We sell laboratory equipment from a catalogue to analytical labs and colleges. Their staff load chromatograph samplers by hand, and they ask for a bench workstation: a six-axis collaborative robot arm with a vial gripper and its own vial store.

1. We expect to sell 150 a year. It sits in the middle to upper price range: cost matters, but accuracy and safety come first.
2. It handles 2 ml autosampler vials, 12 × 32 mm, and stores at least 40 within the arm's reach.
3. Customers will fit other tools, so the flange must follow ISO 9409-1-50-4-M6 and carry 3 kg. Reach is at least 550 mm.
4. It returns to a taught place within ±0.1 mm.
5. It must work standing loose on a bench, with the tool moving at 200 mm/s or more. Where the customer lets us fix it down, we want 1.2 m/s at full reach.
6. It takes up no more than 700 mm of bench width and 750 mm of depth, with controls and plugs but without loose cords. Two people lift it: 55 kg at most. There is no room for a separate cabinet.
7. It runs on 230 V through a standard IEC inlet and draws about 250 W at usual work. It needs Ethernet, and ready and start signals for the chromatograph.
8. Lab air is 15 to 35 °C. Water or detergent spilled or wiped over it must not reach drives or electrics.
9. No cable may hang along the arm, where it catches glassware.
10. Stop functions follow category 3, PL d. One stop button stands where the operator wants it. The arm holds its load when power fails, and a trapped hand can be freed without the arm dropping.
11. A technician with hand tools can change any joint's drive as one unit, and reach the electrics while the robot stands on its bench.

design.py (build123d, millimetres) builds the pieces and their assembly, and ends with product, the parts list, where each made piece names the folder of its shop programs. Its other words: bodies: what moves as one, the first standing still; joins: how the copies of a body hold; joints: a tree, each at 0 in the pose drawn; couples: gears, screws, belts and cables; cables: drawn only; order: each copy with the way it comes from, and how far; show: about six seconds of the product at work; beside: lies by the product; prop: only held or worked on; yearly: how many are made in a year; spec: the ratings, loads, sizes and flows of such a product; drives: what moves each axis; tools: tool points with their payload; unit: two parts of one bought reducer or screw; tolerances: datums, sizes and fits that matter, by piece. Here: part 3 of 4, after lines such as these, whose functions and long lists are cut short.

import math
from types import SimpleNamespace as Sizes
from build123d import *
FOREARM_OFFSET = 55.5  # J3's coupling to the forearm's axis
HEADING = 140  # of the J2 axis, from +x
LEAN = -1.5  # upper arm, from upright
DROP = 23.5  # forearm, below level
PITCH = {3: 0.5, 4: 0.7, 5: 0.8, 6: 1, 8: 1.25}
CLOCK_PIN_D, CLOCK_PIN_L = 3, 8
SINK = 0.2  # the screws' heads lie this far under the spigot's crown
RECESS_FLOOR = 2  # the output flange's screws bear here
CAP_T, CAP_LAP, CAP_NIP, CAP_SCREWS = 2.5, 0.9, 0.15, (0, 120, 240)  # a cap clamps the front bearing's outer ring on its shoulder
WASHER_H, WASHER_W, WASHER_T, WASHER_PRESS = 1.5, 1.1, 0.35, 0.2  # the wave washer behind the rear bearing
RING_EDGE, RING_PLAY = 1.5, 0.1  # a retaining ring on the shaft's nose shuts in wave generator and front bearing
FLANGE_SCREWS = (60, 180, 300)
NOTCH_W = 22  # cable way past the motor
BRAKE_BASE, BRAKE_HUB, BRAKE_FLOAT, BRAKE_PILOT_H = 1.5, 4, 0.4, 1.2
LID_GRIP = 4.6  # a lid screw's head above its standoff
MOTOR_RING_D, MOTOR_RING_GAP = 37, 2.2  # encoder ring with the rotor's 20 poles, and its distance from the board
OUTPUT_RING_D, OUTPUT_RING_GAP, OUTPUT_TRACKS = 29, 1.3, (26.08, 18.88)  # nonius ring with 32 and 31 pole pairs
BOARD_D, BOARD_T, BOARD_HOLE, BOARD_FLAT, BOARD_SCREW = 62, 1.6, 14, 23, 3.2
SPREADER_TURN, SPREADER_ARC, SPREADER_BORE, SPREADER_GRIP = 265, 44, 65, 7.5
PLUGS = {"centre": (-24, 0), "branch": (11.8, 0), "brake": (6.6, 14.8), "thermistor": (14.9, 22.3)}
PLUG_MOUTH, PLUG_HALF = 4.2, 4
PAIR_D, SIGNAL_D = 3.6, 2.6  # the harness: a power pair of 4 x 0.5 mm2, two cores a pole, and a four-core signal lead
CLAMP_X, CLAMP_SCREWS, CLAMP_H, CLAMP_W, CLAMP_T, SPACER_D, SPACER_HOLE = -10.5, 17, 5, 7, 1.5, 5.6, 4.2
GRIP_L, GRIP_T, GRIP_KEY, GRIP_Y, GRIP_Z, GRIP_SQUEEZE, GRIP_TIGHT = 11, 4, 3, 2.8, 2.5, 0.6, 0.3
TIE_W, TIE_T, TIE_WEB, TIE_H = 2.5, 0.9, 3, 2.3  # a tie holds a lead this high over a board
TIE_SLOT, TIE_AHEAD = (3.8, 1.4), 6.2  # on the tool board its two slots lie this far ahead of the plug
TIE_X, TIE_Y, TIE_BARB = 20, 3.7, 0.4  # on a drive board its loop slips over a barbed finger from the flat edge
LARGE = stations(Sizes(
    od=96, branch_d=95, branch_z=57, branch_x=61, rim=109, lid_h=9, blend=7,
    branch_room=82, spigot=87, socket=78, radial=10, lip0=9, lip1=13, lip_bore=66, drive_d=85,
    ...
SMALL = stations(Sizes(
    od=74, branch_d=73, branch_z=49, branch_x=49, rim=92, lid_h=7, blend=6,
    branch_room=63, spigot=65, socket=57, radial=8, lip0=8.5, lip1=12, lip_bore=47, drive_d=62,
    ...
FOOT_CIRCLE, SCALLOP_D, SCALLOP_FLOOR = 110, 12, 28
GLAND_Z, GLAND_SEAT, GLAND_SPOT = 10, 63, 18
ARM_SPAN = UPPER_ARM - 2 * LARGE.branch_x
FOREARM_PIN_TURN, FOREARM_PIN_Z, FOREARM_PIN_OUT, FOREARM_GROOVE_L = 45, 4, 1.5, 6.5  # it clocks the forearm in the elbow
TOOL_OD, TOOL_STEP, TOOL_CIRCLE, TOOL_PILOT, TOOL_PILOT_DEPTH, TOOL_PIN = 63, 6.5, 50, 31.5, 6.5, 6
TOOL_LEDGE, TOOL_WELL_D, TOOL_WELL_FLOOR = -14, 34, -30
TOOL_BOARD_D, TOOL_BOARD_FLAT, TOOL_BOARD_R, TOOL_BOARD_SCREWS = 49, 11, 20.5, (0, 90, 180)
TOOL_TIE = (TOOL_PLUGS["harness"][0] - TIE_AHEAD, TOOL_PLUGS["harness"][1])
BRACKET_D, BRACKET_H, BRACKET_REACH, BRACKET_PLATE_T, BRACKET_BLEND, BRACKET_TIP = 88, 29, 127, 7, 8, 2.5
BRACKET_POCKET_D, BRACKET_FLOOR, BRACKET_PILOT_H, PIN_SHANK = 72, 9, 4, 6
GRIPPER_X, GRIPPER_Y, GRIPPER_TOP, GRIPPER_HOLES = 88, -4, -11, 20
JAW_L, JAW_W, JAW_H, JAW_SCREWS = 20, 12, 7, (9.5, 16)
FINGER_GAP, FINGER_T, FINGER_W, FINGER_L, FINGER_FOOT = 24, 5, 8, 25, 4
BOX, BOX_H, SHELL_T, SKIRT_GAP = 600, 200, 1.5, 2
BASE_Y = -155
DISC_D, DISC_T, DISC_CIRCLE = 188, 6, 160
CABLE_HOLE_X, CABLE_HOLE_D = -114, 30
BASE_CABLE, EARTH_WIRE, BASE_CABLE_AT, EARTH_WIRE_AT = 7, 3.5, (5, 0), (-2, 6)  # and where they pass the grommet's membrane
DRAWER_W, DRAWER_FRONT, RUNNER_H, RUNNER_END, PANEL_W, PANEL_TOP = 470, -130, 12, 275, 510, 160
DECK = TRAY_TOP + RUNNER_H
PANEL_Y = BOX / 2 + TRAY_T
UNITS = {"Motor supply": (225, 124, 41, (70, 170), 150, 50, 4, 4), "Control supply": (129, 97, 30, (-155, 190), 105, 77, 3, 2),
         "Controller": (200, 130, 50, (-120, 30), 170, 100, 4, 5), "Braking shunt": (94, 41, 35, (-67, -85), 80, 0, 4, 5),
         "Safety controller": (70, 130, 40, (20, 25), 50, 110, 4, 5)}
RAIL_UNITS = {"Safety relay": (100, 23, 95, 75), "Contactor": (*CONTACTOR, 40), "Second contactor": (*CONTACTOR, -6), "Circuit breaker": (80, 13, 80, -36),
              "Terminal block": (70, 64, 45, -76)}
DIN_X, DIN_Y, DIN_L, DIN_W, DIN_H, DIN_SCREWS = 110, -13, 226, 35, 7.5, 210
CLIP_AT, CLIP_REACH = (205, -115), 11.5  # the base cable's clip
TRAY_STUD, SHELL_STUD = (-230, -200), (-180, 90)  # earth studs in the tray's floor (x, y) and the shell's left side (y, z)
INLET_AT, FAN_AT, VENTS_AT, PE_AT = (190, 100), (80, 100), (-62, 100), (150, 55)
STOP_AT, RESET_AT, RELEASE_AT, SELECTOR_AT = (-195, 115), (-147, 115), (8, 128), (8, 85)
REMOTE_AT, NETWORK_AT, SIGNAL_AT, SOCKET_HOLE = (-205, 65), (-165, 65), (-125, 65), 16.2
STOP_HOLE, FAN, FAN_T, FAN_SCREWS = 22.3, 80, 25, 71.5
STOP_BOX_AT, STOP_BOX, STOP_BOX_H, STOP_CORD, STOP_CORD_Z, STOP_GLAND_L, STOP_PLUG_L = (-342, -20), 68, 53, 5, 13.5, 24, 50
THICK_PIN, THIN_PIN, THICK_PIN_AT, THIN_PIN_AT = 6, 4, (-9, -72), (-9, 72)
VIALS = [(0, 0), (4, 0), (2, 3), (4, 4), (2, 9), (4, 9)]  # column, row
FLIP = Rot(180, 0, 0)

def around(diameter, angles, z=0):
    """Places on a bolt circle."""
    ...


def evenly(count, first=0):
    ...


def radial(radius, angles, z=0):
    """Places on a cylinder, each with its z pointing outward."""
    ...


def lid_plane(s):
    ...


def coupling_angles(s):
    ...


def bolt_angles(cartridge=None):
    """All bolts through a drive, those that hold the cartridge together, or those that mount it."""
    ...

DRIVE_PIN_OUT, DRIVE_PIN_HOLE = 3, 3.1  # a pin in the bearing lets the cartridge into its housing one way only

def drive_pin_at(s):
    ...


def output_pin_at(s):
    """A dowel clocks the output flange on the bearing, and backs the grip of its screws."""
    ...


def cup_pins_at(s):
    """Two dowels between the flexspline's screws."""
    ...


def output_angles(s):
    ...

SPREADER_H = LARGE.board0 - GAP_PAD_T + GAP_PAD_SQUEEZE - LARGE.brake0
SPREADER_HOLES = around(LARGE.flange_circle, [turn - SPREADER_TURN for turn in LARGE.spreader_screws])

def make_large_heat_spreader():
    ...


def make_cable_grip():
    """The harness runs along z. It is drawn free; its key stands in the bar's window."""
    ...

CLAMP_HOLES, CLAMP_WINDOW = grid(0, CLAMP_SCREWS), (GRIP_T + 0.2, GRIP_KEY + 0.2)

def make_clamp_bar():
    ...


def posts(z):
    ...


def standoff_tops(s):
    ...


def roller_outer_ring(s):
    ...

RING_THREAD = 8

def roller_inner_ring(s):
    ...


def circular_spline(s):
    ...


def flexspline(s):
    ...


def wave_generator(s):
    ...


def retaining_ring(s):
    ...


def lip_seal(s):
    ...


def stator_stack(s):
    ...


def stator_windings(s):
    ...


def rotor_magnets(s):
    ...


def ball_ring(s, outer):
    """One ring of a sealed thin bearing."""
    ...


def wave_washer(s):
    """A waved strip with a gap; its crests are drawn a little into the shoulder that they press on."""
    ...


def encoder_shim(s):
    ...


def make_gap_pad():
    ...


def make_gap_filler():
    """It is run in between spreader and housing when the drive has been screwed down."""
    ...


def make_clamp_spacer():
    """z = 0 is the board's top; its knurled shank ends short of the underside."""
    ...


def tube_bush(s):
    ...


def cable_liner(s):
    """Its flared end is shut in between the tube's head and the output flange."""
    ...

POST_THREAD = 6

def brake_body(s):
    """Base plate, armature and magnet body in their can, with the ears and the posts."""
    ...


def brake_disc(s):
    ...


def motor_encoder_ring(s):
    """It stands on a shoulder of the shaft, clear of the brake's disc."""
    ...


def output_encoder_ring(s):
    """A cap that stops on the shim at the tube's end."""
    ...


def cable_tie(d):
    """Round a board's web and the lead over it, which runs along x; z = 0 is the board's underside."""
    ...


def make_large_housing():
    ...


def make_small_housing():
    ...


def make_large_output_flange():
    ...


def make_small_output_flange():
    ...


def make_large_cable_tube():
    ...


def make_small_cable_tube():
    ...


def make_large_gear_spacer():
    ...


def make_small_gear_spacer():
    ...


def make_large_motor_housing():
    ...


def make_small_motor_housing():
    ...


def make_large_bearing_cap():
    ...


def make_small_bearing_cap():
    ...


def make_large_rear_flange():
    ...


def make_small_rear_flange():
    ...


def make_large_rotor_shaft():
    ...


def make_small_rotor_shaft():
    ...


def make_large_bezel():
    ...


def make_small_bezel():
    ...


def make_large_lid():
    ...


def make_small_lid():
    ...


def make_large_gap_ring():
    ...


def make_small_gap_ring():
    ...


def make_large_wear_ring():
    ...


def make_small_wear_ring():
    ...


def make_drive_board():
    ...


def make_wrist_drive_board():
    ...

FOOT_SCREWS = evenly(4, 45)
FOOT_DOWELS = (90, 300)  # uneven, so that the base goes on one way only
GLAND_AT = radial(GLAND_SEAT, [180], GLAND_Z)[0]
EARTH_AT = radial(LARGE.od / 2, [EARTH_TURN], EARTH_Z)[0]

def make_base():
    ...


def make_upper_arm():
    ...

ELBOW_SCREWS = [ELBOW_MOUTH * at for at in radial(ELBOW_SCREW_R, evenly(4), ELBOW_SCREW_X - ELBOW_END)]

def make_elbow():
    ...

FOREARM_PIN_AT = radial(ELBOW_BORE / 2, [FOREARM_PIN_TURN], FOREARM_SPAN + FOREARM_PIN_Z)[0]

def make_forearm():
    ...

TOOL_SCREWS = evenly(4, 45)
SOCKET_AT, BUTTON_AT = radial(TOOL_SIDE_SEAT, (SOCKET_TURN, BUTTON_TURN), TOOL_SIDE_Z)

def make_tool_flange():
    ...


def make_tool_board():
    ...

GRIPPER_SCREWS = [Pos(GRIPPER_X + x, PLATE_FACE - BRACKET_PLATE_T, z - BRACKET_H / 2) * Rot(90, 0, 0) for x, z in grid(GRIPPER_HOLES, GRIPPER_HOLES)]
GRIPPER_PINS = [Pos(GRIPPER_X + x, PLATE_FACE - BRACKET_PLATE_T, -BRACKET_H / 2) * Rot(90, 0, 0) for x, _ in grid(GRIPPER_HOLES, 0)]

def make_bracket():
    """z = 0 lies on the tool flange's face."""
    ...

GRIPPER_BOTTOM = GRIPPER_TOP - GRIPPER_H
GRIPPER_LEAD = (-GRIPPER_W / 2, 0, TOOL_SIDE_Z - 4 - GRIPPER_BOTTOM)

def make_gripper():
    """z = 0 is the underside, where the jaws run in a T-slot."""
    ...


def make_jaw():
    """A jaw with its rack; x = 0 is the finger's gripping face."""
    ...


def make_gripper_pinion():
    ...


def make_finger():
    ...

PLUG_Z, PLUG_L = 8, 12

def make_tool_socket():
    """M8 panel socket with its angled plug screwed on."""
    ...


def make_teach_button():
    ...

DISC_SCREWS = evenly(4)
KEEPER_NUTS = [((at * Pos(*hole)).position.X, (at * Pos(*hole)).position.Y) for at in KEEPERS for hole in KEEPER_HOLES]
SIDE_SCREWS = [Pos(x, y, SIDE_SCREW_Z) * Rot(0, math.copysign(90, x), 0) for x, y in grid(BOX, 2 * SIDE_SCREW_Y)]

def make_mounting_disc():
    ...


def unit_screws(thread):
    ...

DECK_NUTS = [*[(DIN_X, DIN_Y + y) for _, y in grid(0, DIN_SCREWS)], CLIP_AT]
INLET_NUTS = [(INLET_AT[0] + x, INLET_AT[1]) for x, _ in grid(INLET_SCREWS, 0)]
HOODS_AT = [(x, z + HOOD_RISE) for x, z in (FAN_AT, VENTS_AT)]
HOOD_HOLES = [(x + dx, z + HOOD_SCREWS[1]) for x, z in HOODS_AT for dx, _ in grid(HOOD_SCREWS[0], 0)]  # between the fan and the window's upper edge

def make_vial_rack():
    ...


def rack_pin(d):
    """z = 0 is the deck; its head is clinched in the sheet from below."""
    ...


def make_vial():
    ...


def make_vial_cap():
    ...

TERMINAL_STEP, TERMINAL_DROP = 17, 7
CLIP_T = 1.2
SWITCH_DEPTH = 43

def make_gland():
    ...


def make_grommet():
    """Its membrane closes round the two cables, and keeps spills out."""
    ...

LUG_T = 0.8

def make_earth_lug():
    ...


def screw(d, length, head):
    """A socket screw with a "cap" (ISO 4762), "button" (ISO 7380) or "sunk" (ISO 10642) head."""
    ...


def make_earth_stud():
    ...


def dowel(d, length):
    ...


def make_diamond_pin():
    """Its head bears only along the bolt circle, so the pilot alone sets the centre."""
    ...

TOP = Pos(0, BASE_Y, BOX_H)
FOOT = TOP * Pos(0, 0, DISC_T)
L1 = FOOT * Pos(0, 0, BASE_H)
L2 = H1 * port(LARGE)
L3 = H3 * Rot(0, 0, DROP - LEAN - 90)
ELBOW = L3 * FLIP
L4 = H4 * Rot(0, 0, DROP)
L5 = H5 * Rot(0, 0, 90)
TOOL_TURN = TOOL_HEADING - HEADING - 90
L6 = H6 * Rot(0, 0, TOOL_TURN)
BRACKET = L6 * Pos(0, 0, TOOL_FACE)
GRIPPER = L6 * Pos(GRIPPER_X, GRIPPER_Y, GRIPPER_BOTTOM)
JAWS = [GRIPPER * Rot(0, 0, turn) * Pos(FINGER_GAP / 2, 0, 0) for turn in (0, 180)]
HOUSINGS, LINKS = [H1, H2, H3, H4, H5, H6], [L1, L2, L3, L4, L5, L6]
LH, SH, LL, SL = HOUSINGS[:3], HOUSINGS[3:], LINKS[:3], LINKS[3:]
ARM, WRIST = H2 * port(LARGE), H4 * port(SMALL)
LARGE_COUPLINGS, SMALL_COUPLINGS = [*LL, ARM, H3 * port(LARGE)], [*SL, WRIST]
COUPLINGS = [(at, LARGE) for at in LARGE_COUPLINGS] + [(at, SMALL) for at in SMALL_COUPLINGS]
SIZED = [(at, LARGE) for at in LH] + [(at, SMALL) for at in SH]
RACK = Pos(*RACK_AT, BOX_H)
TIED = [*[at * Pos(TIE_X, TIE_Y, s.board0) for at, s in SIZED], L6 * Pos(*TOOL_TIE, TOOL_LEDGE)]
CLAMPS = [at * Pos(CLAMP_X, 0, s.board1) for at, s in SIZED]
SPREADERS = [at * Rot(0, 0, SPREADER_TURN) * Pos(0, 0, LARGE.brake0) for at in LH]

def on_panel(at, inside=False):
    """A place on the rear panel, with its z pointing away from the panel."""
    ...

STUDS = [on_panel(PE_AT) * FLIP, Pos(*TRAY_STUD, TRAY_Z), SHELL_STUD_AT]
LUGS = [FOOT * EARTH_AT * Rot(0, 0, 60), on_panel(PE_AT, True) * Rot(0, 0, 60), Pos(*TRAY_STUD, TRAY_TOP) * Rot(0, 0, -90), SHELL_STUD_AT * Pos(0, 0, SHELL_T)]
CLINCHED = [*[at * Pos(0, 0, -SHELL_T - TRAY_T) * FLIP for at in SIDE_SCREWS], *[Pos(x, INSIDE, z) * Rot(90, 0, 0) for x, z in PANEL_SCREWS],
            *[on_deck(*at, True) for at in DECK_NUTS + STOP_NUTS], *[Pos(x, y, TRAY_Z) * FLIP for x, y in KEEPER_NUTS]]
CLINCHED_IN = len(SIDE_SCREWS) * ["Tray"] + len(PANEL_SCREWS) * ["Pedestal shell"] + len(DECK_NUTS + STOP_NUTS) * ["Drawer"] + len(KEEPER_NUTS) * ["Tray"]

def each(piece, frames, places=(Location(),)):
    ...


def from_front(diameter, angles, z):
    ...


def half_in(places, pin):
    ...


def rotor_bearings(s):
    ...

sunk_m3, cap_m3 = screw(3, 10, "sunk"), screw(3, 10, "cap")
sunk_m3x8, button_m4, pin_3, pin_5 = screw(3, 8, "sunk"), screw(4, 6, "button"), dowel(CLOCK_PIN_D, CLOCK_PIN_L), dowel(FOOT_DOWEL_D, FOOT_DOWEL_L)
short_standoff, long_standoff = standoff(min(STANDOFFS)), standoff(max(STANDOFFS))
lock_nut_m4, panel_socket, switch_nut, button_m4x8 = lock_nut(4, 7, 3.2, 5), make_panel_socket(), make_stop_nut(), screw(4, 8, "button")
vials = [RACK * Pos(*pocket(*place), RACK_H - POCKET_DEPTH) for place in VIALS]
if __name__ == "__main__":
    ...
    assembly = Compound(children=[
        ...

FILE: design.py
        *each(button_m4x8, [on_panel(at, True) for at in HOOD_HOLES]),  # Hood screw, thread lock
        *each(make_earth_stud(), STUDS),  # Earth stud
        *each(make_earth_lug(), LUGS),  # Earth lug
        *each(lock_nut_m4, LUGS[1:], [Pos(0, 0, LUG_T)]),  # Earth nut
        LUGS[0] * Pos(0, 0, LUG_T) * button_m4,  # Earth screw-1
        TOP * Pos(CABLE_HOLE_X, 0, 0) * make_grommet(),  # Grommet-1
        TOP * make_mounting_disc(),  # Mounting disc-1
        *each(screw(6, 20, "sunk"), [FOOT], around(DISC_CIRCLE, DISC_SCREWS)),  # Disc screw
        *each(pin_5, [TOP], around(FOOT_CIRCLE, FOOT_DOWELS)),  # Foot dowel
        FOOT * make_base(),  # Base-1
        *each(screw(6, 50, "cap"), [FOOT], around(FOOT_CIRCLE, FOOT_SCREWS, SCALLOP_FLOOR)),  # Foot screw
        FOOT * GLAND_AT * make_gland(),  # Cable gland-1
        RACK * make_vial_rack(),  # Vial rack-1
        RACK * Pos(*THICK_PIN_AT) * rack_pin(THICK_PIN),  # Thick rack pin-1
        RACK * Pos(*THIN_PIN_AT) * rack_pin(THIN_PIN),  # Thin rack pin-1
        *each(make_vial(), vials),  # Vial
        *each(make_vial_cap(), vials),  # Vial cap
        *each(make_large_housing(), LH),  # Large housing
        *each(make_large_gear_spacer(), LH),  # Large gear spacer
        *each(make_large_motor_housing(), LH),  # Large motor housing
        *each(make_large_bearing_cap(), LH, [Pos(0, 0, LARGE.seat0) * FLIP]),  # Large bearing cap
        *each(make_large_rear_flange(), LH),  # Large rear flange
        *each(make_large_rotor_shaft(), LH),  # Large rotor shaft
        *each(make_large_lid(), LH),  # Large lid
        *each(make_large_bezel(), LH, [lid_plane(LARGE)]),  # Large bezel
        *each(make_large_output_flange(), LL),  # Large output flange
        *each(make_large_cable_tube(), LL),  # Large cable tube
        *each(cable_liner(LARGE), LL),  # Large cable liner
        *each(roller_outer_ring(LARGE), LH),  # Large crossed roller outer ring
        *each(roller_inner_ring(LARGE), LL),  # Large crossed roller inner ring
        *each(circular_spline(LARGE), LH),  # Large circular spline
        *each(flexspline(LARGE), LL),  # Large flexspline
        *each(wave_generator(LARGE), LH),  # Large wave generator
        *each(retaining_ring(LARGE), LH),  # Large retaining ring
        *each(lip_seal(LARGE), LH),  # Large lip seal
        *each(stator_stack(LARGE), LH),  # Large stator
        *each(stator_windings(LARGE), LH),  # Large windings
        *each(rotor_magnets(LARGE), LH),  # Large rotor
        *each(ball_ring(LARGE, True), LH, rotor_bearings(LARGE)),  # Large bearing outer ring
        *each(ball_ring(LARGE, False), LH, rotor_bearings(LARGE)),  # Large bearing inner ring
        *each(wave_washer(LARGE), LH),  # Large wave washer
        *each(tube_bush(LARGE), LH),  # Large bush
        *each(brake_body(LARGE), LH),  # Large brake
        *each(brake_disc(LARGE), LH),  # Large brake disc
        *each(motor_encoder_ring(LARGE), LH),  # Large motor encoder ring
        *each(output_encoder_ring(LARGE), LL),  # Large output encoder ring
        *each(encoder_shim(LARGE), LL),  # Large shim
        *each(screw(LARGE.bolt, LARGE.mount_screw, "cap"), LH, from_front(LARGE.bolt_circle, bolt_angles(False), LARGE.lip0)),  # Large mounting screw
        *each(screw(LARGE.bolt, LARGE.cartridge_screw, "cap"), LH, from_front(LARGE.bolt_circle, bolt_angles(True), LARGE.cartridge_head)),  # Large cartridge screw
        *each(screw(LARGE.cup_bolt, LARGE.cup_screw, "cap"), LL, around(LARGE.cup_circle, evenly(LARGE.cup_n), LARGE.cup0 + LARGE.cup_boss_h)),  # Large cup screw
        *each(screw(LARGE.out_bolt, LARGE.out_screw, "cap"), LL, from_front(LARGE.out_circle, output_angles(LARGE), RECESS_FLOOR)),  # Large output screw
        *each(dowel(*LARGE.out_pin), LL, half_in([output_pin_at(LARGE)], LARGE.out_pin)),  # Large output pin
        *each(dowel(*LARGE.cup_pin), LL, half_in(cup_pins_at(LARGE), LARGE.cup_pin)),  # Large cup pin
        *each(make_large_heat_spreader(), SPREADERS),  # Large heat spreader
        *each(screw(3, 16, "cap"), SPREADERS, [at * Pos(0, 0, SPREADER_GRIP) for at in SPREADER_HOLES]),  # Large spreader screw
        *each(make_gap_pad(), SPREADERS, [Pos(0, 0, SPREADER_H)]),  # Large gap pad
        *each(make_gap_filler(), SPREADERS),  # Large gap filler
        *each(make_small_housing(), SH),  # Small housing
        *each(make_small_gear_spacer(), SH),  # Small gear spacer
        *each(make_small_motor_housing(), SH),  # Small motor housing
        *each(make_small_bearing_cap(), SH, [Pos(0, 0, SMALL.seat0) * FLIP]),  # Small bearing cap
        *each(make_small_rear_flange(), SH),  # Small rear flange
        *each(make_small_rotor_shaft(), SH),  # Small rotor shaft
        *each(make_small_lid(), SH),  # Small lid
        *each(make_small_bezel(), SH, [lid_plane(SMALL)]),  # Small bezel
        *each(make_small_output_flange(), SL),  # Small output flange
        *each(make_small_cable_tube(), SL),  # Small cable tube
        *each(cable_liner(SMALL), SL),  # Small cable liner
        *each(roller_outer_ring(SMALL), SH),  # Small crossed roller outer ring
        *each(roller_inner_ring(SMALL), SL),  # Small crossed roller inner ring
        *each(circular_spline(SMALL), SH),  # Small circular spline
        *each(flexspline(SMALL), SL),  # Small flexspline
        *each(wave_generator(SMALL), SH),  # Small wave generator
        *each(retaining_ring(SMALL), SH),  # Small retaining ring
        *each(lip_seal(SMALL), SH),  # Small lip seal
        *each(stator_stack(SMALL), SH),  # Small stator
        *each(stator_windings(SMALL), SH),  # Small windings
        *each(rotor_magnets(SMALL), SH),  # Small rotor
        *each(ball_ring(SMALL, True), SH, rotor_bearings(SMALL)),  # Small bearing outer ring
        *each(ball_ring(SMALL, False), SH, rotor_bearings(SMALL)),  # Small bearing inner ring
        *each(wave_washer(SMALL), SH),  # Small wave washer
        *each(tube_bush(SMALL), SH),  # Small bush
        *each(brake_body(SMALL), SH),  # Small brake
        *each(brake_disc(SMALL), SH),  # Small brake disc
        *each(motor_encoder_ring(SMALL), SH),  # Small motor encoder ring
        *each(output_encoder_ring(SMALL), SL),  # Small output encoder ring
        *each(encoder_shim(SMALL), SL),  # Small shim
        *each(screw(SMALL.bolt, SMALL.mount_screw, "cap"), SH, from_front(SMALL.bolt_circle, bolt_angles(False), SMALL.lip0)),  # Small mounting screw
        *each(screw(SMALL.bolt, SMALL.cartridge_screw, "cap"), SH, from_front(SMALL.bolt_circle, bolt_angles(True), SMALL.cartridge_head)),  # Small cartridge screw
        *each(screw(SMALL.cup_bolt, SMALL.cup_screw, "cap"), SL, around(SMALL.cup_circle, evenly(SMALL.cup_n), SMALL.cup0 + SMALL.cup_boss_h)),  # Small cup screw
        *each(screw(SMALL.out_bolt, SMALL.out_screw, "cap"), SL, from_front(SMALL.out_circle, output_angles(SMALL), RECESS_FLOOR)),  # Small output screw
        *each(dowel(*SMALL.out_pin), SL, half_in([output_pin_at(SMALL)], SMALL.out_pin)),  # Small output pin
        *each(dowel(*SMALL.cup_pin), SL, half_in(cup_pins_at(SMALL), SMALL.cup_pin)),  # Small cup pin
        *[at * drive_pin_at(s) * Pos(0, 0, -DRIVE_PIN_OUT) * pin_3 for at, s in SIZED],  # Drive pin
        *[at * place * sunk_m3x8 for at, s in SIZED for place in from_front(s.cap_circle, CAP_SCREWS, s.seat0 - CAP_T)],  # Cap screw
        *each(cable_tie(SIGNAL_D), TIED),  # Cable tie
        *each(cable_tie(PAIR_D), [at * Pos(TIE_X, -TIE_Y, s.board0) for at, s in SIZED]),  # Pair tie
        *[at * place * cap_m3 for at, s in SIZED for place in around(s.flange_circle, FLANGE_SCREWS, s.brake0 + BRAKE_BASE)],  # Brake screw
        *each(make_drive_board(), LH, [Pos(0, 0, LARGE.board0)]),  # Drive board
        *each(make_wrist_drive_board(), SH, [Pos(0, 0, SMALL.board0)]),  # Wrist drive board
        *each(make_clamp_spacer(), CLAMPS, [Pos(*hole) for hole in CLAMP_HOLES]),  # Clamp spacer
        *each(make_cable_grip(), CLAMPS, [Plane.YZ.location]),  # Cable grip

        *each(make_clamp_bar(), CLAMPS, [Pos(0, 0, CLAMP_H)]),  # Clamp bar
        *each(screw(3, 6, "button"), CLAMPS, [Pos(*hole, CLAMP_H + CLAMP_T) for hole in CLAMP_HOLES]),  # Clamp screw
        *[at * posts(s.board1)[k] * short_standoff for at, s in SIZED for k in (1, 2)],  # Short standoff
        *[at * posts(s.board1)[k] * long_standoff for at, s in SIZED for k in (0, 3)],  # Long standoff
        *[at * place * Pos(0, 0, LID_GRIP) * sunk_m3x8 for at, s in SIZED for place in standoff_tops(s)],  # Lid screw
        *[at * place * sunk_m3 for at, s in COUPLINGS for place in radial(s.spigot / 2 - SINK, coupling_angles(s))],  # Coupling screw
        *[at * radial(s.spigot / 2 - 0.3 - CLOCK_PIN_L, [0])[0] * pin_3 for at, s in COUPLINGS],  # Clocking pin
        *each(make_large_gap_ring(), LARGE_COUPLINGS),  # Large gap ring
        *each(make_large_wear_ring(), LARGE_COUPLINGS),  # Large wear ring
        *each(make_small_gap_ring(), SL),  # Small gap ring
        WRIST * make_small_gap_ring(),  # Forearm gap ring-1
        *each(make_small_wear_ring(), SMALL_COUPLINGS),  # Small wear ring
        ARM * make_upper_arm(),  # Upper arm-1
        ELBOW * make_elbow(),  # Elbow-1
        WRIST * make_forearm(),  # Forearm-1
        WRIST * FOREARM_PIN_AT * Pos(0, 0, FOREARM_PIN_OUT - CLOCK_PIN_L) * pin_3,  # Forearm pin-1
        *each(screw(5, 12, "sunk"), [ELBOW], ELBOW_SCREWS),  # Elbow screw
        L6 * make_tool_flange(),  # Tool flange-1
        L6 * Pos(0, 0, TOOL_LEDGE) * make_tool_board(),  # Tool board-1
        *each(screw(3, 6, "button"), [L6], around(2 * TOOL_BOARD_R, TOOL_BOARD_SCREWS, TOOL_LEDGE + BOARD_T)),  # Tool board screw
        L6 * SOCKET_AT * make_tool_socket(),  # Tool socket-1
        L6 * BUTTON_AT * make_teach_button(),  # Teach button-1
        BRACKET * make_bracket(),  # Bracket-1
        BRACKET * Pos(TOOL_CIRCLE / 2, 0, 0) * make_diamond_pin(),  # Bracket dowel-1
        *each(screw(6, 16, "cap"), [BRACKET], from_front(TOOL_CIRCLE, TOOL_SCREWS, -BRACKET_FLOOR)),  # Bracket screw
        GRIPPER * make_gripper(),  # Gripper-1
        *each(screw(3, 12, "button"), [BRACKET], GRIPPER_SCREWS),  # Gripper screw
        *each(pin_3, [BRACKET], [at * Pos(0, 0, -BRACKET_PLATE_T - 3) for at in GRIPPER_PINS]),  # Gripper pin
        GRIPPER * make_gripper_pinion(),  # Gripper pinion-1
        *each(make_jaw(), JAWS),  # Jaw
        *each(make_finger(), JAWS, [Pos(0, 0, -JAW_H)]),  # Finger
        *each(screw(3, 8, "button"), JAWS, [Pos(x, 0, -JAW_H - FINGER_FOOT) * FLIP for x in JAW_SCREWS]),  # Finger screw
    ])


# ---------------------------------------------------------------- copies by joint

def point(frame, *p):
    return [round(v, 3) for v in (frame * Pos(*p)).position]


def way(frame, *v):
    return [round(b - a, 6) for a, b in zip(frame.position, (frame * Pos(*(v or (0, 0, 1)))).position)]


def back(frame):
    return way(frame, 0, 0, -1)


def numbers(name, count, first=0):
    return [f"{name}-{first + k + 1}" for k in range(count)]


JOINTS = ["J1 base", "J2 shoulder", "J3 elbow", "J4 wrist", "J5 wrist", "J6 flange"]
BODIES = ["frame", "shoulder", "upper arm", "forearm", "wrist 1", "wrist 2", "flange"]
HOUSING_BODY, LINK_BODY = [BODIES[k] for k in (1, 2, 2, 3, 4, 5)], [BODIES[k] for k in (0, 1, 3, 4, 5, 6)]
COUPLING_BODY = [*LINK_BODY[:3], "upper arm", "upper arm", *LINK_BODY[3:], "forearm"]
COUPLING_OF = [0, 1, 2, 5, 6, 7]  # each joint's place in COUPLINGS
SHARED = {"Brake screw": len(FLANGE_SCREWS), "Cap screw": len(CAP_SCREWS), "Short standoff": 2, "Long standoff": 2, "Lid screw": 4, "Drive pin": 1,
          "Clamp spacer": 2, "Cable grip": 1, "Clamp bar": 1, "Clamp screw": 2, "Cable tie": 1, "Pair tie": 1}
BOARDS = numbers("Drive board", len(LH)) + numbers("Wrist drive board", len(SH))
TOOL_BOARD_TIE = f"Cable tie-{len(TIED)}"


def of(j, *kinds):
    """The copies of these kinds of piece in joint j."""
    s, names = SIZED[j][1], []
    many = {"bearing outer ring": 2, "bearing inner ring": 2, "mounting screw": len(bolt_angles(False)), "cartridge screw": len(bolt_angles(True)),
            "cup screw": s.cup_n, "output screw": s.out_n, "cup pin": len(cup_pins_at(s)), "spreader screw": len(s.spreader_screws)}
    for kind in kinds:
        count = SHARED.get(kind) or many.get(kind, 1)
        names += numbers(kind, count, j * count) if kind in SHARED else numbers(f"{'Large' if s is LARGE else 'Small'} {kind}", count, j % 3 * count)
    return names


def coupling_screws(c):
    return numbers("Coupling screw", COUPLINGS[c][1].radial, sum(s.radial for _, s in COUPLINGS[:c]))


def coupling_rings(c):
    if c < len(LARGE_COUPLINGS):
        return [f"Large wear ring-{c + 1}", f"Large gap ring-{c + 1}"]
    k = c - len(LARGE_COUPLINGS) + 1
    return [f"Small wear ring-{k}", f"Small gap ring-{k}" if k <= len(SL) else "Forearm gap ring-1"]


def bodies():
    groups = {name: [] for name in BODIES}
    for j, joint in enumerate(JOINTS):
        groups[HOUSING_BODY[j]] += of(j, "housing", "gear spacer", "motor housing", "rear flange", "lid", "bezel", "crossed roller outer ring", "circular spline", "stator",
                                      "windings", "bearing outer ring", "bearing cap", "wave washer", "brake", "mounting screw", "cartridge screw", *SHARED) + [BOARDS[j]]
        if SIZED[j][1] is LARGE:
            groups[HOUSING_BODY[j]] += of(j, "heat spreader", "spreader screw", "gap pad", "gap filler")
        groups[LINK_BODY[j]] += of(j, "output flange", "cable tube", "cable liner", "crossed roller inner ring", "flexspline", "output encoder ring", "cup screw", "output screw",
                                   "cup pin", "output pin", "shim")
        groups[f"{joint} rotor"] = of(j, "rotor shaft", "rotor", "wave generator", "retaining ring", "lip seal", "bearing inner ring", "bush", "brake disc", "motor encoder ring")
    for c, body in enumerate(COUPLING_BODY):
        # a gap ring floats between housing and wear ring; it is counted with the link that shuts it in
        groups[body] += [*coupling_screws(c), *coupling_rings(c), f"Clocking pin-{c + 1}"]
    groups["upper arm"] += ["Upper arm-1"]
    groups["forearm"] += ["Elbow-1", "Forearm-1", "Forearm pin-1", *numbers("Elbow screw", 4)]
    groups["flange"] += ["Tool flange-1", "Tool board-1", TOOL_BOARD_TIE, *numbers("Tool board screw", 3), "Tool socket-1", "Teach button-1", "Bracket-1", "Bracket dowel-1",
                         *numbers("Bracket screw", 4), "Gripper-1", *numbers("Gripper screw", 4), *numbers("Gripper pin", 2)]
    groups["pinion"] = ["Gripper pinion-1"]
    for k, name in enumerate(("jaw", "second jaw")):
        groups[name] = [f"Jaw-{k + 1}", f"Finger-{k + 1}", *numbers("Finger screw", 2, 2 * k)]
    return groups


# Self-clinching nuts, studs and pins: the sheet of each, and the way it comes in
PRESSED_IN = {**{name: (sheet, way(at)) for name, at, sheet in zip(numbers("Clinch nut", len(CLINCHED)), CLINCHED, CLINCHED_IN)},
              **{name: ("Pedestal shell", (0, 0, -1)) for name in ("Thick rack pin-1", "Thin rack pin-1")},
              **{name: (sheet, back(at)) for name, at, sheet in zip(numbers("Earth stud", len(STUDS)), STUDS, ("Drawer", "Tray", "Pedestal shell"))},
              **{name: ("Drawer", (0, -1, 0)) for name in numbers("Inlet nut", len(INLET_NUTS))}}


def joins():
    pairs = []
    for j in range(len(JOINTS)):
        shaft, inner, outer = of(j, "rotor shaft"), of(j, "bearing inner ring"), of(j, "bearing outer ring")
        pairs += [[*of(j, a, b), how] for a, b, how in (
            ("stator", "motor housing", "glue"), ("rotor", "rotor shaft", "glue"), ("wave generator", "rotor shaft", "glue"), ("lip seal", "wave generator", "press"),
            ("bush", "rotor shaft", "press"), ("motor encoder ring", "rotor shaft", "glue"), ("output encoder ring", "cable tube", "glue"),
            ("cable tube", "crossed roller inner ring", "press"), ("Drive pin", "crossed roller outer ring", "press"))]
        pairs += [[pin, *of(j, "crossed roller inner ring"), "press"] for pin in of(j, "cup pin", "output pin")]
        pairs += [[tie, BOARDS[j], "tie"] for tie in of(j, "Cable tie", "Pair tie")] + [[spacer, BOARDS[j], "press"] for spacer in of(j, "Clamp spacer")]
        if SIZED[j][1] is LARGE:
            pairs += [[copy, *of(j, "heat spreader"), "glue"] for copy in of(j, "gap pad", "gap filler")]
        pairs += [[ring, *shaft, "press"] for ring in inner] + [[outer[0], *of(j, "motor housing"), "press"]]
        pairs += [[f"Clocking pin-{COUPLING_OF[j] + 1}", *of(j, "output flange"), "press"]]
    pairs += [["Clocking pin-4", "Upper arm-1", "press"], ["Clocking pin-5", "Upper arm-1", "press"], ["Clocking pin-9", "Forearm-1", "press"]]
    pairs += [["Forearm pin-1", "Forearm-1", "press"], [TOOL_BOARD_TIE, "Tool board-1", "tie"]]
    pairs += [[pin, part, "press"] for kind, count, part in (("Foot dowel", 2, "Mounting disc-1"), ("Gripper pin", 2, "Bracket-1"),
                                                             ("Bracket dowel", 1, "Bracket-1")) for pin in numbers(kind, count)]
    # the frame is MIG welded
    pairs += [[f"Leg-{k + 1}", other, "weld"] for k in range(4) for other in (f"Foot pad-{k + 1}", f"Side rail-{k // 2 + 1}")]
    pairs += [[f"Anchor-{k + 1}", f"Foot pad-{k + 1}", "weld"] for k in range(4)]
    pairs += [[cross, side, "weld"] for cross in (*numbers("Cross rail", 3), "Top rail-1") for side in numbers("Side rail", 2)]
    pairs += [[copy, f"{sheet}-1", "press"] for copy, (sheet, _) in PRESSED_IN.items()]  # the sheet flows into their undercuts
    pairs += [[f"{name}-1", "DIN rail-1", "clamp"] for name in RAIL_UNITS]
    pairs += [["Vial rack-1", "Pedestal shell-1", "rests"]]
    pairs += [row for k in range(len(VIALS)) for row in ([f"Vial-{k + 1}", "Vial rack-1", "rests"], [f"Vial cap-{k + 1}", f"Vial-{k + 1}", "crimp"])]
    return pairs


# ---------------------------------------------------------------- order of assembly

def put(copies, direction=None, travel=60):
    copies = [copies] if isinstance(copies, str) else list(copies)
    return {"put": copies, "from": list(direction), "travel": travel} if direction else {"put": copies}


def formed(copies, how):
    return {"put": copies, "in_place": how}


def joint_steps(j):
    """A drive is built as a cartridge with its length of harness, then goes into its housing from the lid's end."""
    (at, s), name = SIZED[j], JOINTS[j]
    rear, front, inner, outer = way(at), back(at), of(j, "bearing inner ring"), of(j, "bearing outer ring")
    spreader = [put(of(j, kind), rear) for kind in ("heat spreader", "spreader screw", "gap pad")] if s is LARGE else []
    filler = [formed(of(j, "gap filler"), "poured")] if s is LARGE else []
    return [
        {"group": f"{name} rotor", "steps": [put(of(j, "rotor shaft")), put(of(j, "rotor"), rear), put(of(j, "bush"), rear), put([inner[1], outer[1]], rear)]},
        {"group": f"{name} motor", "steps": [
            put(of(j, "motor housing")), put(of(j, "stator", "windings"), rear), put([inner[0], outer[0]], front), put(of(j, "bearing cap"), front),
            put(of(j, "Cap screw"), front), put(f"@{name} rotor", rear), put(of(j, "wave washer"), rear), put(of(j, "rear flange"), rear),
            put(of(j, "brake", "brake disc"), rear), put(of(j, "Brake screw"), rear), put(of(j, "motor encoder ring"), rear), put(of(j, "wave generator"), front),
            formed(of(j, "retaining ring"), "wound"), put(of(j, "lip seal"), front)]},
        {"group": f"{name} board", "steps": [put(BOARDS[j]), put(of(j, "Clamp spacer"), rear, 15)]},
        {"group": f"{name} drive", "steps": [
            put(of(j, "crossed roller outer ring", "crossed roller inner ring")), put(of(j, "cable tube"), front, 110), put(of(j, "cable liner"), front, 110),
            put(of(j, "output pin", "Drive pin"), front, 20), put(of(j, "cup pin"), rear, 20), put(of(j, "flexspline"), rear, 90),
            put(of(j, "cup screw"), rear, 90), put(of(j, "gear spacer"), rear, 90), put(of(j, "circular spline"), rear, 70), put(f"@{name} motor", rear, 70),
            put(of(j, "cartridge screw"), front), put(of(j, "shim"), rear), put(of(j, "output encoder ring"), rear), *spreader, put(f"@{name} board", rear),
            put(of(j, "Short standoff", "Long standoff"), rear), *[put(of(j, kind), rear, 20) for kind in ("Cable grip", "Clamp bar", "Clamp screw")]]},
        {"group": f"{name} output", "steps": [put(of(j, "output flange")), put(f"Clocking pin-{COUPLING_OF[j] + 1}", way(LINKS[j], 1, 0, 0), 15)]},
        {"group": name, "steps": [
            put(of(j, "housing")), put(f"@{name} drive", rear, 125), put(of(j, "mounting screw"), front, 70), *filler, put(f"@{name} output", front),
            put(of(j, "output screw"), front)]}]


def coupling_steps(c):
    at, s = COUPLINGS[c]
    # the slit wear ring opens round the spigot; the rubber ring waits stretched over the housing, and slides back over it
    return [*[put(name, way(at * place), 15) for name, place in zip(coupling_screws(c), radial(0, coupling_angles(s)))],
            *[formed([ring], "opened") for ring in coupling_rings(c)]]


def sheet_steps(sheet, lug):
    """A folded sheet gets its nuts, its earth stud and that stud's lug."""
    return [put(f"{sheet}-1"), *[put(copy, direction, 12) for copy, (into, direction) in PRESSED_IN.items() if into == sheet],
            put(f"Earth lug-{lug + 1}", way(LUGS[lug]), 15), put(f"Earth nut-{lug}", way(LUGS[lug]), 15)]


def order():
    up, down, behind, ahead = (0, 0, 1), (0, 0, -1), (0, 1, 0), (0, -1, 0)
    steps = [put("Side rail-1"), put(numbers("Cross rail", 3), (1, 0, 0)), put("Side rail-2", (1, 0, 0)), put("Top rail-1", up), put(numbers("Leg", 4), down),
             put(numbers("Foot pad", 4), down), put(numbers("Anchor", 4), down), put("Mounting plate-1", up), put(numbers("Plate bolt", 4), up), put(numbers("Plate washer", 4), down), put(numbers("Plate nut", 4), down),
             {"group": "tray", "steps": sheet_steps("Tray", 2)}, put("@tray", down), *[put([f"Foot stud-{k}", f"Rubber foot-{k}"], down) for k in range(1, 5)]]
    fittings = ["Reset button", "Brake release switch", "Axis selector", "Stop socket", "Network socket", "Signal socket"]
    steps += [{"group": "electrics", "steps": [
        *sheet_steps("Drawer", 1), put("Drawer handle-1", behind), put(numbers("Handle screw, thread lock", 2), ahead, 20),
        put("Fan-1", ahead, 30), put(numbers("Fan screw", 4), behind, 40), put(numbers("Fan nut", 4), ahead, 20),
        put(numbers("Vent hood", len(HOODS_AT)), behind), put(numbers("Hood screw, thread lock", len(HOOD_HOLES)), ahead, 20),
        put("Mains inlet-1", behind), put(numbers("Inlet screw", 2), behind), put(["Emergency stop button-1", *[f"{name}-1" for name in fittings]], behind),
        put(["Stop button nut-1", *[f"{name} nut-1" for name in fittings]], ahead), put(numbers("Drawer stop screw, thread lock", 2), up), put(["DIN rail-1", "Cable clip-1"], up),
        put(numbers("Deck screw, thread lock", len(DECK_NUTS)), up), *[put(f"{name}-1", ahead, DIN_L) for name in RAIL_UNITS], put([f"{name}-1" for name in UNITS], up, 150),
        put(numbers("Unit screw, thread lock", len(unit_screws(4))) + numbers("Supply screw, thread lock", len(unit_screws(3))), down)]},
        put("@electrics", behind, PANEL_Y - DRAWER_FRONT + 10), put(numbers("Drawer keeper", 2), up, 30), put(numbers("Keeper screw", len(KEEPER_NUTS)), up, 40),
        {"group": "shell", "steps": sheet_steps("Pedestal shell", 3)}, put("@shell", up, 220), *[put(f"Shell screw-{k + 1}", way(at), 20) for k, at in enumerate(SIDE_SCREWS)],
        put(numbers("Shell screw", 4, 4), behind, 20), put(["Stop box-1", "Stop box button-1"], up)]
    steps += [put("Grommet-1", up, 10), put("Mounting disc-1", up), put(numbers("Disc screw", 4), up), put(numbers("Foot dowel", 2), up), put("Base-1", up),
              put(numbers("Foot screw", 4), up, 110), put("Cable gland-1", way(GLAND_AT)), put("Earth lug-1", way(EARTH_AT)), put("Earth screw-1", way(EARTH_AT))]
    for j in range(len(JOINTS)):
        steps += joint_steps(j)
    steps += [put(f"@{JOINTS[0]}", way(L1)), *coupling_steps(0), put(f"@{JOINTS[1]}", way(L2)), *coupling_steps(1),
              {"group": "upper arm", "steps": [put("Upper arm-1"), put(numbers("Clocking pin", 2, 3), way(ARM, 1, 0, 0), 15)]},
              put("@upper arm", way(ARM)), *coupling_steps(3), put(f"@{JOINTS[2]}", way(ARM)), *coupling_steps(4),
              put("Elbow-1", back(L3)), *coupling_steps(2),
              {"group": "forearm", "steps": [put("Forearm-1"), put("Forearm pin-1", way(WRIST * FOREARM_PIN_AT), 15)]}, put("@forearm", back(WRIST)),
              *[put(f"Elbow screw-{k + 1}", way(ELBOW * at), 20) for k, at in enumerate(ELBOW_SCREWS)], put("Clocking pin-9", way(WRIST, 1, 0, 0), 15),
              put(f"@{JOINTS[3]}", back(WRIST)), *coupling_steps(8), put(f"@{JOINTS[4]}", back(L4)), *coupling_steps(5), put(f"@{JOINTS[5]}", back(L5)), *coupling_steps(6),
              {"group": "tool board", "steps": [put("Tool board-1"), formed([TOOL_BOARD_TIE], "tied")]},  # a loose loop, until the lead is plugged in
              {"group": "tool flange", "steps": [put("Tool flange-1"), put("Tool socket-1", way(L6 * SOCKET_AT), 20), put("Teach button-1", way(L6 * BUTTON_AT), 20),
                                                 put("@tool board", way(L6)), put(numbers("Tool board screw", 3), way(L6))]},
              put("@tool flange", back(L6)), *coupling_steps(7)]
    for j, (at, s) in enumerate(SIZED):
        steps += [formed(of(j, "Cable tie", "Pair tie"), "tied"), put(of(j, "bezel"), way(at), 30), put(of(j, "lid"), way(at), 30), put(of(j, "Lid screw"), way(at), 20)]
    side = way(L6, 0, -1, 0)
    steps += [{"group": "hand", "steps": [
        put("Bracket-1"), put("Bracket dowel-1", way(L6)), put(numbers("Gripper pin", 2), side, 20), put(["Gripper-1", "Gripper pinion-1", *numbers("Jaw", 2)], way(L6, 0, 1, 0)),
        put(numbers("Gripper screw", 4), side, 20), put(numbers("Finger", 2), back(L6)), put(numbers("Finger screw", 4), back(L6))]},
        put("@hand", back(L6)), put(numbers("Bracket screw", 4), back(L6)),
        put("Vial rack-1", up), put(numbers("Vial", len(VIALS)), up), put(numbers("Vial cap", len(VIALS)), up)]
    return steps


# ---------------------------------------------------------------- cables

X, Y, Z = Vector(1, 0, 0), Vector(0, 1, 0), Vector(0, 0, 1)
# The harness is loose, fine-stranded cores, which twist as a skein. On the bench each length is threaded through its joint's grip, tube and output flange,
# then gets its two flat plugs; when the joints are mated, its far plug passes the next housing's branch and notch. It lies untwisted at its axis's zero.
LANES = {PAIR_D: -1.5, SIGNAL_D: 1.8}  # off the middle of a tube
MOUTH_TURN, LOOP_R = 28, 11.5  # of the two lanes at a tube's mouth; radius of the service loops
MOTOR_LEAD, LEAD_BEND, LEAD_H, SLACK_Z = 1.8, 5.5, 8.6, -6.2  # diameter and bend radius of single leads, and their height over a board; level of the slack in the tool flange


def lay(body, frame, start, heading, *moves):
    """Points along a cable. A move is a straight length, (new heading, radius), or (heading, place) for a gentle run to that place."""
    p, h = Vector(start), Vector(heading).normalized()
    marks = [(p, h)]
    for move in moves:
        if not isinstance(move, tuple):
            p = p + h * move
        elif isinstance(move[1], tuple):
            h, p = Vector(move[0]).normalized(), Vector(move[1])
        else:
            new = Vector(move[0]).normalized()
            half = (h + new).normalized()
            chord = 2 * move[1] * math.sin(math.radians(h.get_angle(new)) / 4)
            p = p + (h + half).normalized() * chord
            marks.append((p, half))
            p, h = p + (half + new).normalized() * chord, new
        marks.append((p, h))
    return [[body, point(frame, *p), way(frame, *h)] for p, h in marks]


def reverse(marks):
    return [[body, p, [-v for v in h]] for body, p, h in reversed(marks)]


def cable(d, finish, marks):
    return {"d": d, "finish": finish, "through": marks}


def bend_radius(d):
    return math.ceil(3 * d)


def swerve(heading, run):
    """The two bends that shift a cable by run, and leave it on its heading."""
    run = Vector(run)
    aside = run - heading * run.dot(heading)
    turn, r = 2 * math.atan2(aside.length, run.dot(heading)), run.length ** 2 / (4 * aside.length)
    return (heading * math.cos(turn) + aside.normalized() * math.sin(turn), r), (heading, r)


def service_loop(body, frame, d, reach):
    """It comes along x from reach before the axis, swings out, turns back and leaves along z. Its 50 mm of slack feed the twist; the lanes change sides."""
    off, turn = LANES[d] - LANES[PAIR_D], math.acos(-LANES[PAIR_D] / LOOP_R)
    return lay(body, frame, (-reach, LANES[d], 0), X, ((math.cos(turn), -math.sin(turn), 0), LOOP_R + off), (X, LOOP_R - off),
               reach + LOOP_R - 2 * LOOP_R * math.sin(turn), (Y, LOOP_R - off), (-X, LOOP_R - off), (Z, LOOP_R))


def down_branch(j, d, loop=False):
    """From a board's branch plug, under its tie, through the notch and out along the branch's axis."""
    (at, s), r, body = SIZED[j], bend_radius(d), HOUSING_BODY[j]
    start, past = Vector(PLUGS["branch"][0] + PLUG_MOUTH, math.copysign(TIE_Y, LANES[d]), s.board1 + TIE_H), Vector(s.drive_d / 2 + 2.6, LANES[d], s.stack1 + 1.5)
    marks = lay(body, at, start, X, s.way - r - start.X, (-Z, r), *swerve(-Z, past - Vector(s.way, start.Y, start.Z - r)))
    if loop:
        return marks[:-1] + service_loop(body, at * Pos(past.X, 0, s.branch_z) * Rot(0, 90, 0), d, past.Z - s.branch_z)
    return marks[:-1] + lay(body, at, past, -Z, past.Z - s.branch_z - r, (X, r))


def down_tube(j, d):
    """From a board's centre plug through grip and cable tube; on its way to the link it is twisted as far as the axis stands from its zero."""
    (at, s), r, y = SIZED[j], bend_radius(d), LANES[d]
    start, twist = Vector(PLUGS["centre"][0] + PLUG_MOUTH, math.copysign(PLUG_HALF, y), s.board1 + GRIP_Z), -POSE[j] if LINK_BODY[j] == BODIES[j] else POSE[j]
    run = Vector(0, y, start.Z).rotate(Axis.Z, MOUTH_TURN) - start
    marks = lay(HOUSING_BODY[j], at, start, run, run.length - r, (-Z, r))
    for k in range(1, 6):
        turn = MOUTH_TURN + (twist - MOUTH_TURN) * k / 5
        marks += lay(HOUSING_BODY[j] if k < 5 else LINK_BODY[j], at * Rot(0, 0, turn), (0, y, s.lip0 + (s.flange0 - s.lip0) * (1 - k / 5)), -Z)
    return marks


def from_windings(s, y, height):
    """The start and first moves of a lead that leaves the windings and rises through the notch, to this height over the board."""
    z = s.stack1 + s.winding * 0.6
    return (math.sqrt((s.stator / 2 - s.rim_w) ** 2 - y ** 2), y, z), X, (Z, LEAD_BEND), s.board1 + height - z - LEAD_BEND


def joint_leads(j):
    """Three phases, the windings' thermistor and the brake, each to its plug."""
    (at, s), body, runs = SIZED[j], HOUSING_BODY[j], []
    plug, over = Pos(*s.motor_plug, s.board1) * Rot(0, 0, s.motor_turn), s.board1 + LEAD_H
    for k, finish in enumerate(("yellow plastic", "white plastic", "red plastic")):
        y, (x, mouth, z) = 1 - NOTCH_W / 2 + MOTOR_LEAD * k, point(plug, s.motor_pitch * (1 - k), s.motor_reach, GRIP_Z if s is LARGE else 1.2)
        across = [] if s is LARGE else [(-X, LEAD_BEND), ((-1, 0, -0.6), (x + 6 + k, mouth + 6 + MOTOR_LEAD * k, z + 3.8))]
        rise = from_windings(s, y, (LEAD_H if across else GRIP_Z - 1) - LEAD_BEND)
        runs.append(cable(MOTOR_LEAD, finish, lay(body, at, *rise, *across, (way(plug, 0, -1, 0), (x, mouth, z)), s.motor_reach - s.motor_mouth)))
    x, y = PLUGS["thermistor"]
    runs.append(cable(1.2, "black plastic", lay(body, at, *from_windings(s, 7, LEAD_H - 4), ((-0.6, 1, 0), (x + 7, y - 6, over + 2.5)), ((-1, 0.6, -2), (x, y, s.board1 + 6)))))
    x, y = PLUGS["brake"]
    runs.append(cable(1.5, "orange plastic", lay(body, at, (math.sqrt(s.brake_d ** 2 / 4 - 9 ** 2), 9, over - 15), X, (Z, 5), 5, (-X, 5),
                                                 ((-1, 0.3, 0), (x + 7, y - 4, over)), ((-1, 0.7, -2), (x, y - 0.5, s.board1 + 5)))))
    return runs


def arm_cables():
    runs = []
    for (d, y), finish in zip(LANES.items(), ("red plastic", "violet plastic")):
        from_gland = lay("frame", FOOT, (-GLAND_SEAT + 8, y, GLAND_Z), X) + service_loop("frame", FOOT * Pos(0, 0, GLAND_Z), d, 2 * LOOP_R)
        arm = lay("upper arm", ARM, (0, -y, ARM_SPAN / 3), Z) + lay("upper arm", ARM * Rot(0, 0, 90), (0, -y, ARM_SPAN / 2), Z) + lay("upper arm", ARM, (0, y, 2 * ARM_SPAN / 3), Z)
        bend = lay("forearm", ELBOW, (0, y, FOREARM_OFFSET - 45), Z, (X, 45), 60, (X, (165, 0, FOREARM_OFFSET + y)))  # its wide bow in the elbow is J3's slack
        runs += [cable(d, finish, marks) for marks in (
            from_gland + reverse(down_tube(0, d)), down_branch(0, d, True) + reverse(down_tube(1, d)), down_branch(1, d) + arm + reverse(down_branch(2, d)),
            down_tube(2, d) + bend + reverse(down_branch(3, d)), down_tube(3, d) + reverse(down_branch(4, d, True)), down_tube(4, d) + reverse(down_branch(5, d, True)))]
    # only the four-core signal lead goes on to the tool, with ground in place of the hold rail; a turn of slack lies over the tool board
    r, tied = bend_radius(SIGNAL_D), (TOOL_TIE[0] - 2, TOOL_TIE[1], TOOL_LEDGE + BOARD_T + TIE_H)
    slack = lay("flange", L6, (0, -LANES[SIGNAL_D], SLACK_Z + r), -Z, (X, r), (-Y, r), (-X, r + 1), 18, (Y, r), 7.8, (X, tied), TIE_AHEAD - 1)
    runs.append(cable(SIGNAL_D, "violet plastic", down_tube(5, SIGNAL_D) + slack))
    for j in range(len(JOINTS)):
        runs += joint_leads(j)
    plug = point(SOCKET_AT, 0, PLUG_L, PLUG_Z)
    lead = (GRIPPER_X + GRIPPER_LEAD[0] - 3, GRIPPER_Y, GRIPPER_BOTTOM + GRIPPER_LEAD[2])
    runs.append(cable(3, "black rubber", lay("flange", L6, plug, X, ((1, 1.2, 0), (33, -29, plug[2] - 1)), ((0.3, 1, 0), (42, -14, lead[2])), (X, lead))))
    for side, finish in ((-1, "red plastic"), (1, "white plastic")):
        runs.append(cable(1.8, finish, lay("flange", L6, point(SOCKET_AT, 0, side, -9), Y, 7, (Z, 5.5), 2, (Y, 5.5))))
        runs.append(cable(1.2, "white plastic", lay("flange", L6, point(BUTTON_AT, 0, 0.8 * side, -12), (1, 1, 0), 6, (Z, (0.8 * side - 7, -13.2, TOOL_LEDGE - 1)), 1.5, (Y, 4))))
    return runs


def terminal(name, offset, end=1):
    """A place on the terminals at one end of a unit in the drawer."""
    if name in UNITS:
        length, _, height, (x, y), *_ = UNITS[name]
    else:
        (length, _, height, y), x = RAIL_UNITS[name], DIN_X
        height += DIN_H
    return x + end * (length - TERMINAL_STEP) / 2, y + offset, DECK + height - TERMINAL_DROP


def jumper(d, finish, start, end, level, first=Z):
    """A lead that rises from one terminal, or comes from the panel, runs level and drops to the next."""
    a, b = Vector(start), Vector(end)
    across = Vector(b.X - a.X, b.Y - a.Y, 0)
    r = min(bend_radius(d), 0.48 * across.length)
    rise = [level - a.Z - r, (across, r)] if first == Z else [(across, (a.X + across.X / 2, a.Y + across.Y / 2, level))]
    return cable(d, finish, lay("frame", Location(), start, first, *rise, (across, tuple(Vector(b.X, b.Y, level) - across.normalized() * r)), (-Z, r), (-Z, tuple(b))))


def pedestal_cables():
    inlet, earth = [point(on_panel(INLET_AT), x, y, -24) for x, y in ((7, 14), (-7, 14), (0, -13))], point(LUGS[1], 10, 0, 0.4)
    stop, release, selector = (point(on_panel(at), 0, 0, -SWITCH_DEPTH) for at in (STOP_AT, RELEASE_AT, SELECTOR_AT))
    remote, network, signal = (point(on_panel(at), 0, 0, -15) for at in (REMOTE_AT, NETWORK_AT, SIGNAL_AT))
    runs = [cable(6, "grey plastic", lay("frame", Location(), inlet[0], -Y, (-Z, terminal("Motor supply", 45)))),
            jumper(6, "grey plastic", inlet[1], terminal("Control supply", 30), 110, -Y),
            cable(2.5, "green plastic", lay("frame", Location(), inlet[2], -Y, (-X, 10), (way(LUGS[1], -1, 0, 0), tuple(earth)))),
            cable(6, "red plastic", lay("frame", Location(), terminal("Motor supply", -40), Z, (-Y, (185, 85, 110)), (-X, (160, 48, 122)), (-Z, terminal("Contactor", 8)))),
            jumper(3, "red plastic", terminal("Contactor", -6, -1), terminal("Second contactor", 6, -1), 112),
            jumper(3, "red plastic", terminal("Second contactor", 2), terminal("Circuit breaker", 0), 118),
            jumper(3, "red plastic", terminal("Circuit breaker", 0, -1), terminal("Terminal block", 2, -1), 119),
            jumper(4, "black plastic", terminal("Motor supply", -55), terminal("Terminal block", 27), 142),
            jumper(3, "red plastic", terminal("Motor supply", -25), terminal("Terminal block", 21), 150),  # to its two fuses, ahead of the contactors
            jumper(5, "red plastic", terminal("Terminal block", -22, -1), terminal("Braking shunt", 0), 90),
            jumper(4, "blue plastic", terminal("Control supply", -35), terminal("Controller", 55), 105),
            jumper(4, "blue plastic", terminal("Control supply", -20), terminal("Safety controller", 24), 125),
            jumper(4, "yellow plastic", stop, terminal("Safety controller", 42), 130, -Y), jumper(4, "yellow plastic", remote, terminal("Safety controller", 36), 120, -Y),
            *[jumper(2, "white plastic", point(on_panel(RESET_AT), 4 * side, 0, -26), terminal("Safety controller", 48 + 1.2 * side), 124 + 2 * side, -Y) for side in (-1, 1)],
            jumper(4, "orange plastic", release, terminal("Safety controller", 54), 122, -Y), jumper(6, "grey plastic", selector, terminal("Safety controller", 60), 100, -Y),
            jumper(5, "yellow plastic", terminal("Safety controller", -5), terminal("Safety relay", 7, -1), 146),
            jumper(4, "blue plastic", terminal("Safety relay", -7), terminal("Contactor", -8), 134),
            jumper(4, "blue plastic", terminal("Safety relay", -2.5), terminal("Second contactor", 14), 141),
            jumper(3, "orange plastic", terminal("Terminal block", 22, -1), terminal("Safety relay", -7, -1), 138),  # the hold rail, from its fuse and back
            jumper(3, "orange plastic", terminal("Safety relay", -2.5, -1), terminal("Terminal block", 12, -1), 146),
            jumper(5, "violet plastic", terminal("Controller", -45), terminal("Safety controller", -40), 95),
            jumper(4, "violet plastic", terminal("Safety controller", -55), terminal("Terminal block", -10, -1), 100),
            jumper(5, "grey plastic", network, terminal("Controller", 40), 100, -Y), jumper(5, "black plastic", signal, terminal("Controller", 25), 115, -Y),
            jumper(2.5, "black plastic", point(on_panel(FAN_AT, True), -FAN / 2, 0, FAN_T / 2), terminal("Control supply", 0), 95, -X)]

    def loop(k, x):
        """The slack that lets the drawer come out: across the tray, round a bend and up to the terminal block."""
        y, r, end = BASE_Y - 80 - 10 * k, 40 + 20 * k, terminal("Terminal block", -12 + 9 * k)
        return lay("frame", Location(), (x, y, DECK + CLIP_T + BASE_CABLE / 2), X, CLIP_AT[0] - CLIP_REACH - 40 - x, (Y, r), CLIP_AT[1] + 10 - y - r,
                   (Z, 22), 22, (-X, (end[0] + 29 + 10 * k, end[1], 101 + 8 * k)), (-Z, (*end[:2], end[2] + 2)), 2)

    gland, hole = point(FOOT * GLAND_AT, 0, 0, -8), CABLE_HOLE_X + BASE_CABLE_AT[0] - 0.5
    runs.append(cable(BASE_CABLE, "black rubber", lay("frame", Location(), gland, -X, gland[0] - hole - 21, (-Z, 21), 126, (-Y, 40)) + loop(0, hole + 40)))
    runs.append(cable(EARTH_WIRE, "dark grey rubber", lay("frame", Location(), point(LUGS[0], 10, 0, 2), way(LUGS[0], 1, 0, 0.15), ((-0.7, -0.4, -0.7), (hole + 3, BASE_Y + 14, BOX_H + 18)),
                                                          (-Z, (CABLE_HOLE_X + EARTH_WIRE_AT[0], BASE_Y + EARTH_WIRE_AT[1], BOX_H - 1)), 125, (-Y, 45)) + loop(1, hole + 40)))
    (x, y), floor = STOP_BOX_AT, STOP_CORD / 2
    runs.append(cable(STOP_CORD, "black rubber", lay("frame", Location(), point(on_panel(REMOTE_AT), 0, 0, STOP_PLUG_L), Y, (X, (-130, 420, floor)), 220, (Y, 40), (-X, 40),
                                                     (-X, (x + 60, 500, floor)), (-Y, 60), 320, (-Y, (x, y + STOP_BOX / 2 + STOP_GLAND_L, STOP_CORD_Z)))))
    runs.append(cable(EARTH_WIRE, "green plastic", lay("frame", Location(), point(LUGS[2], 10, 0, 2), (0, -1, 0.2)) + loop(2, TRAY_STUD[0] + 50)))
    runs.append(cable(EARTH_WIRE, "green plastic", lay("frame", Location(), point(LUGS[3], 10, 0, 2), (0.2, 0, -1), ((1, -0.4, -0.1), (-240, -215, 38))) + loop(3, -120)))
    return runs


# ---------------------------------------------------------------- the product

WHITE, GREY = "#f4f5f3 paint", "#7d8388 paint"
POSE = [HEADING - 180, LEAN, 90 + DROP - LEAN, DROP, 90, TOOL_TURN + 180]  # from each axis's zero
LIMITS, SPEEDS = [360, 360, 160, 360, 360, 360], [144, 144, 180, 224, 224, 224]


def made(name, material, finish, folder=None, **more):
    return {name: {"folder": folder or name.lower().replace(" ", "_"), "material": material, "finish": finish, **more}}


def thread(d, start, end, male=False, pitch=None):
    return {"male": male, "d": d, "pitch": pitch or PITCH[d], "from": start, "to": end}


def threads_at(places, d, depth):
    return [thread(d, point(at, 0, 0, 0), point(at, 0, 0, -depth)) for at in places]


def bought(what, material, finish, grams, threads=None):
    return {"bought": what, "material": material, "finish": finish, "grams": grams, **({"threads": threads} if threads else {})}

def joint_pieces(size, s, gear, roller, motor, bearing, brake, grams):
    steel, g = ("bearing steel", "ground steel"), iter(grams)
    ring_threads = (threads_at(from_front(s.out_circle, output_angles(s), s.lip0), s.out_bolt, RING_THREAD)
                    + threads_at(around(s.cup_circle, evenly(s.cup_n), s.cup0), s.cup_bolt, RING_THREAD))
    pieces = {
        "crossed roller outer ring": bought(roller, *steel, next(g)), "crossed roller inner ring": bought(roller, *steel, next(g), ring_threads),
        "circular spline": bought(gear, "cast iron", "grey steel", next(g)), "flexspline": bought(gear, "alloy steel", "bright steel", next(g)),
        "wave generator": bought(gear, "bearing steel", "bright steel", next(g)),
        "stator": bought(motor, "laminated silicon steel", "steel", next(g)), "windings": bought(motor, "copper, potted", "copper", next(g)),
        "rotor": bought(motor, "steel ring with neodymium magnets", "nickel", next(g)),
        "bearing outer ring": bought(bearing, *steel, next(g)), "bearing inner ring": bought(bearing, *steel, next(g)),
        "brake": bought(brake, "mild steel S235", "zinc steel", next(g), threads_at(posts(s.board0), 3, POST_THREAD)),
        "brake disc": bought(brake, "steel hub with linings", "black linings", next(g)),
        "motor encoder ring": bought(f"magnetic encoder ring {MOTOR_RING_D}, bore {s.ring_seat:g}, 20 poles", "magnetic compound on steel", "black plastic", next(g)),
        "output encoder ring": bought(f"magnetic encoder ring {OUTPUT_RING_D}, bore {s.tube}, absolute, nonius tracks of 32 and 31 pole pairs",
                                      "magnetic compound on steel", "black plastic", next(g)),
        "lip seal": bought(f"shaft seal {s.tube} x {s.seal_d} x {s.seal_w}", "rubber NBR", "black rubber", 1),
        "cable liner": bought(f"PTFE sleeving {s.tube_bore - 1} x {s.tube_bore}, cut to length and flared, as a cable bush", "PTFE", "white plastic", round(0.3 * s.tube_bore)),
        "wave washer": {**bought(f"wave spring washer for a {s.bearing} mm bearing, strip {WASHER_W} x {WASHER_T}, {s.waves} waves, 2.5 high when free, 23 N at {WASHER_H}",
                                 "spring steel", "blackened steel", 0.2), "flexible": True},
        "retaining ring": bought(f"spiral retaining ring for a {s.shaft_end} mm shaft, groove {s.groove_d} x {s.ring_t + RING_PLAY:g}", "spring steel", "blackened steel",
                                 round(0.026 * s.groove_d * s.ring_w * s.ring_t, 1)),
        "shim": bought(f"shim ring {s.tube_bore + 0.2} x {s.tube - 0.2}, chosen from 0.1 to 1.2 thick in steps of 0.05", "stainless steel 304", "stainless steel",
                       0.3 if s is LARGE else 0.1),
        "bush": bought(f"wrapped composite bush {s.tube} x {s.tube + 2} x {s.bush_l}, greased", "steel lined with bronze and PTFE", "tin", round(0.025 * s.tube * s.bush_l, 1)),
        **{f"{name} screw": {"bought": f"ISO4762 M{d}x{length}"} for name, d, length in (
            ("mounting", s.bolt, s.mount_screw), ("cartridge", s.bolt, s.cartridge_screw), ("cup", s.cup_bolt, s.cup_screw), ("output", s.out_bolt, s.out_screw))},
        **{f"{name} pin": {"bought": f"ISO2338 {d}x{length}"} for name, (d, length) in (("cup", s.cup_pin), ("output", s.out_pin))}}
    pieces = {f"{size} {name}": entry for name, entry in pieces.items()}
    for name, material, finish in (
            ("housing", "aluminium A356", WHITE), ("gear spacer", "aluminium 6061-T6", "aluminium"), ("motor housing", "aluminium 6061-T6", "aluminium"),
            ("bearing cap", "aluminium 6061-T6", "aluminium"),
            ("rear flange", "aluminium 6061-T6", "aluminium"), ("rotor shaft", "aluminium 7075-T6", "aluminium"), ("output flange", "aluminium 7075-T6", "aluminium"),
            ("cable tube", "aluminium 7075-T6", "aluminium"), ("lid", "PC-ABS", "#f4f5f3 plastic"), ("bezel", "rubber NBR", "#454b4d rubber"),
            ("gap ring", "rubber NBR", "#303536 rubber")):
        pieces |= made(f"{size} {name}", material, finish)
    return pieces | made(f"{size} wear ring", "PTFE", "white plastic", flexible=True)
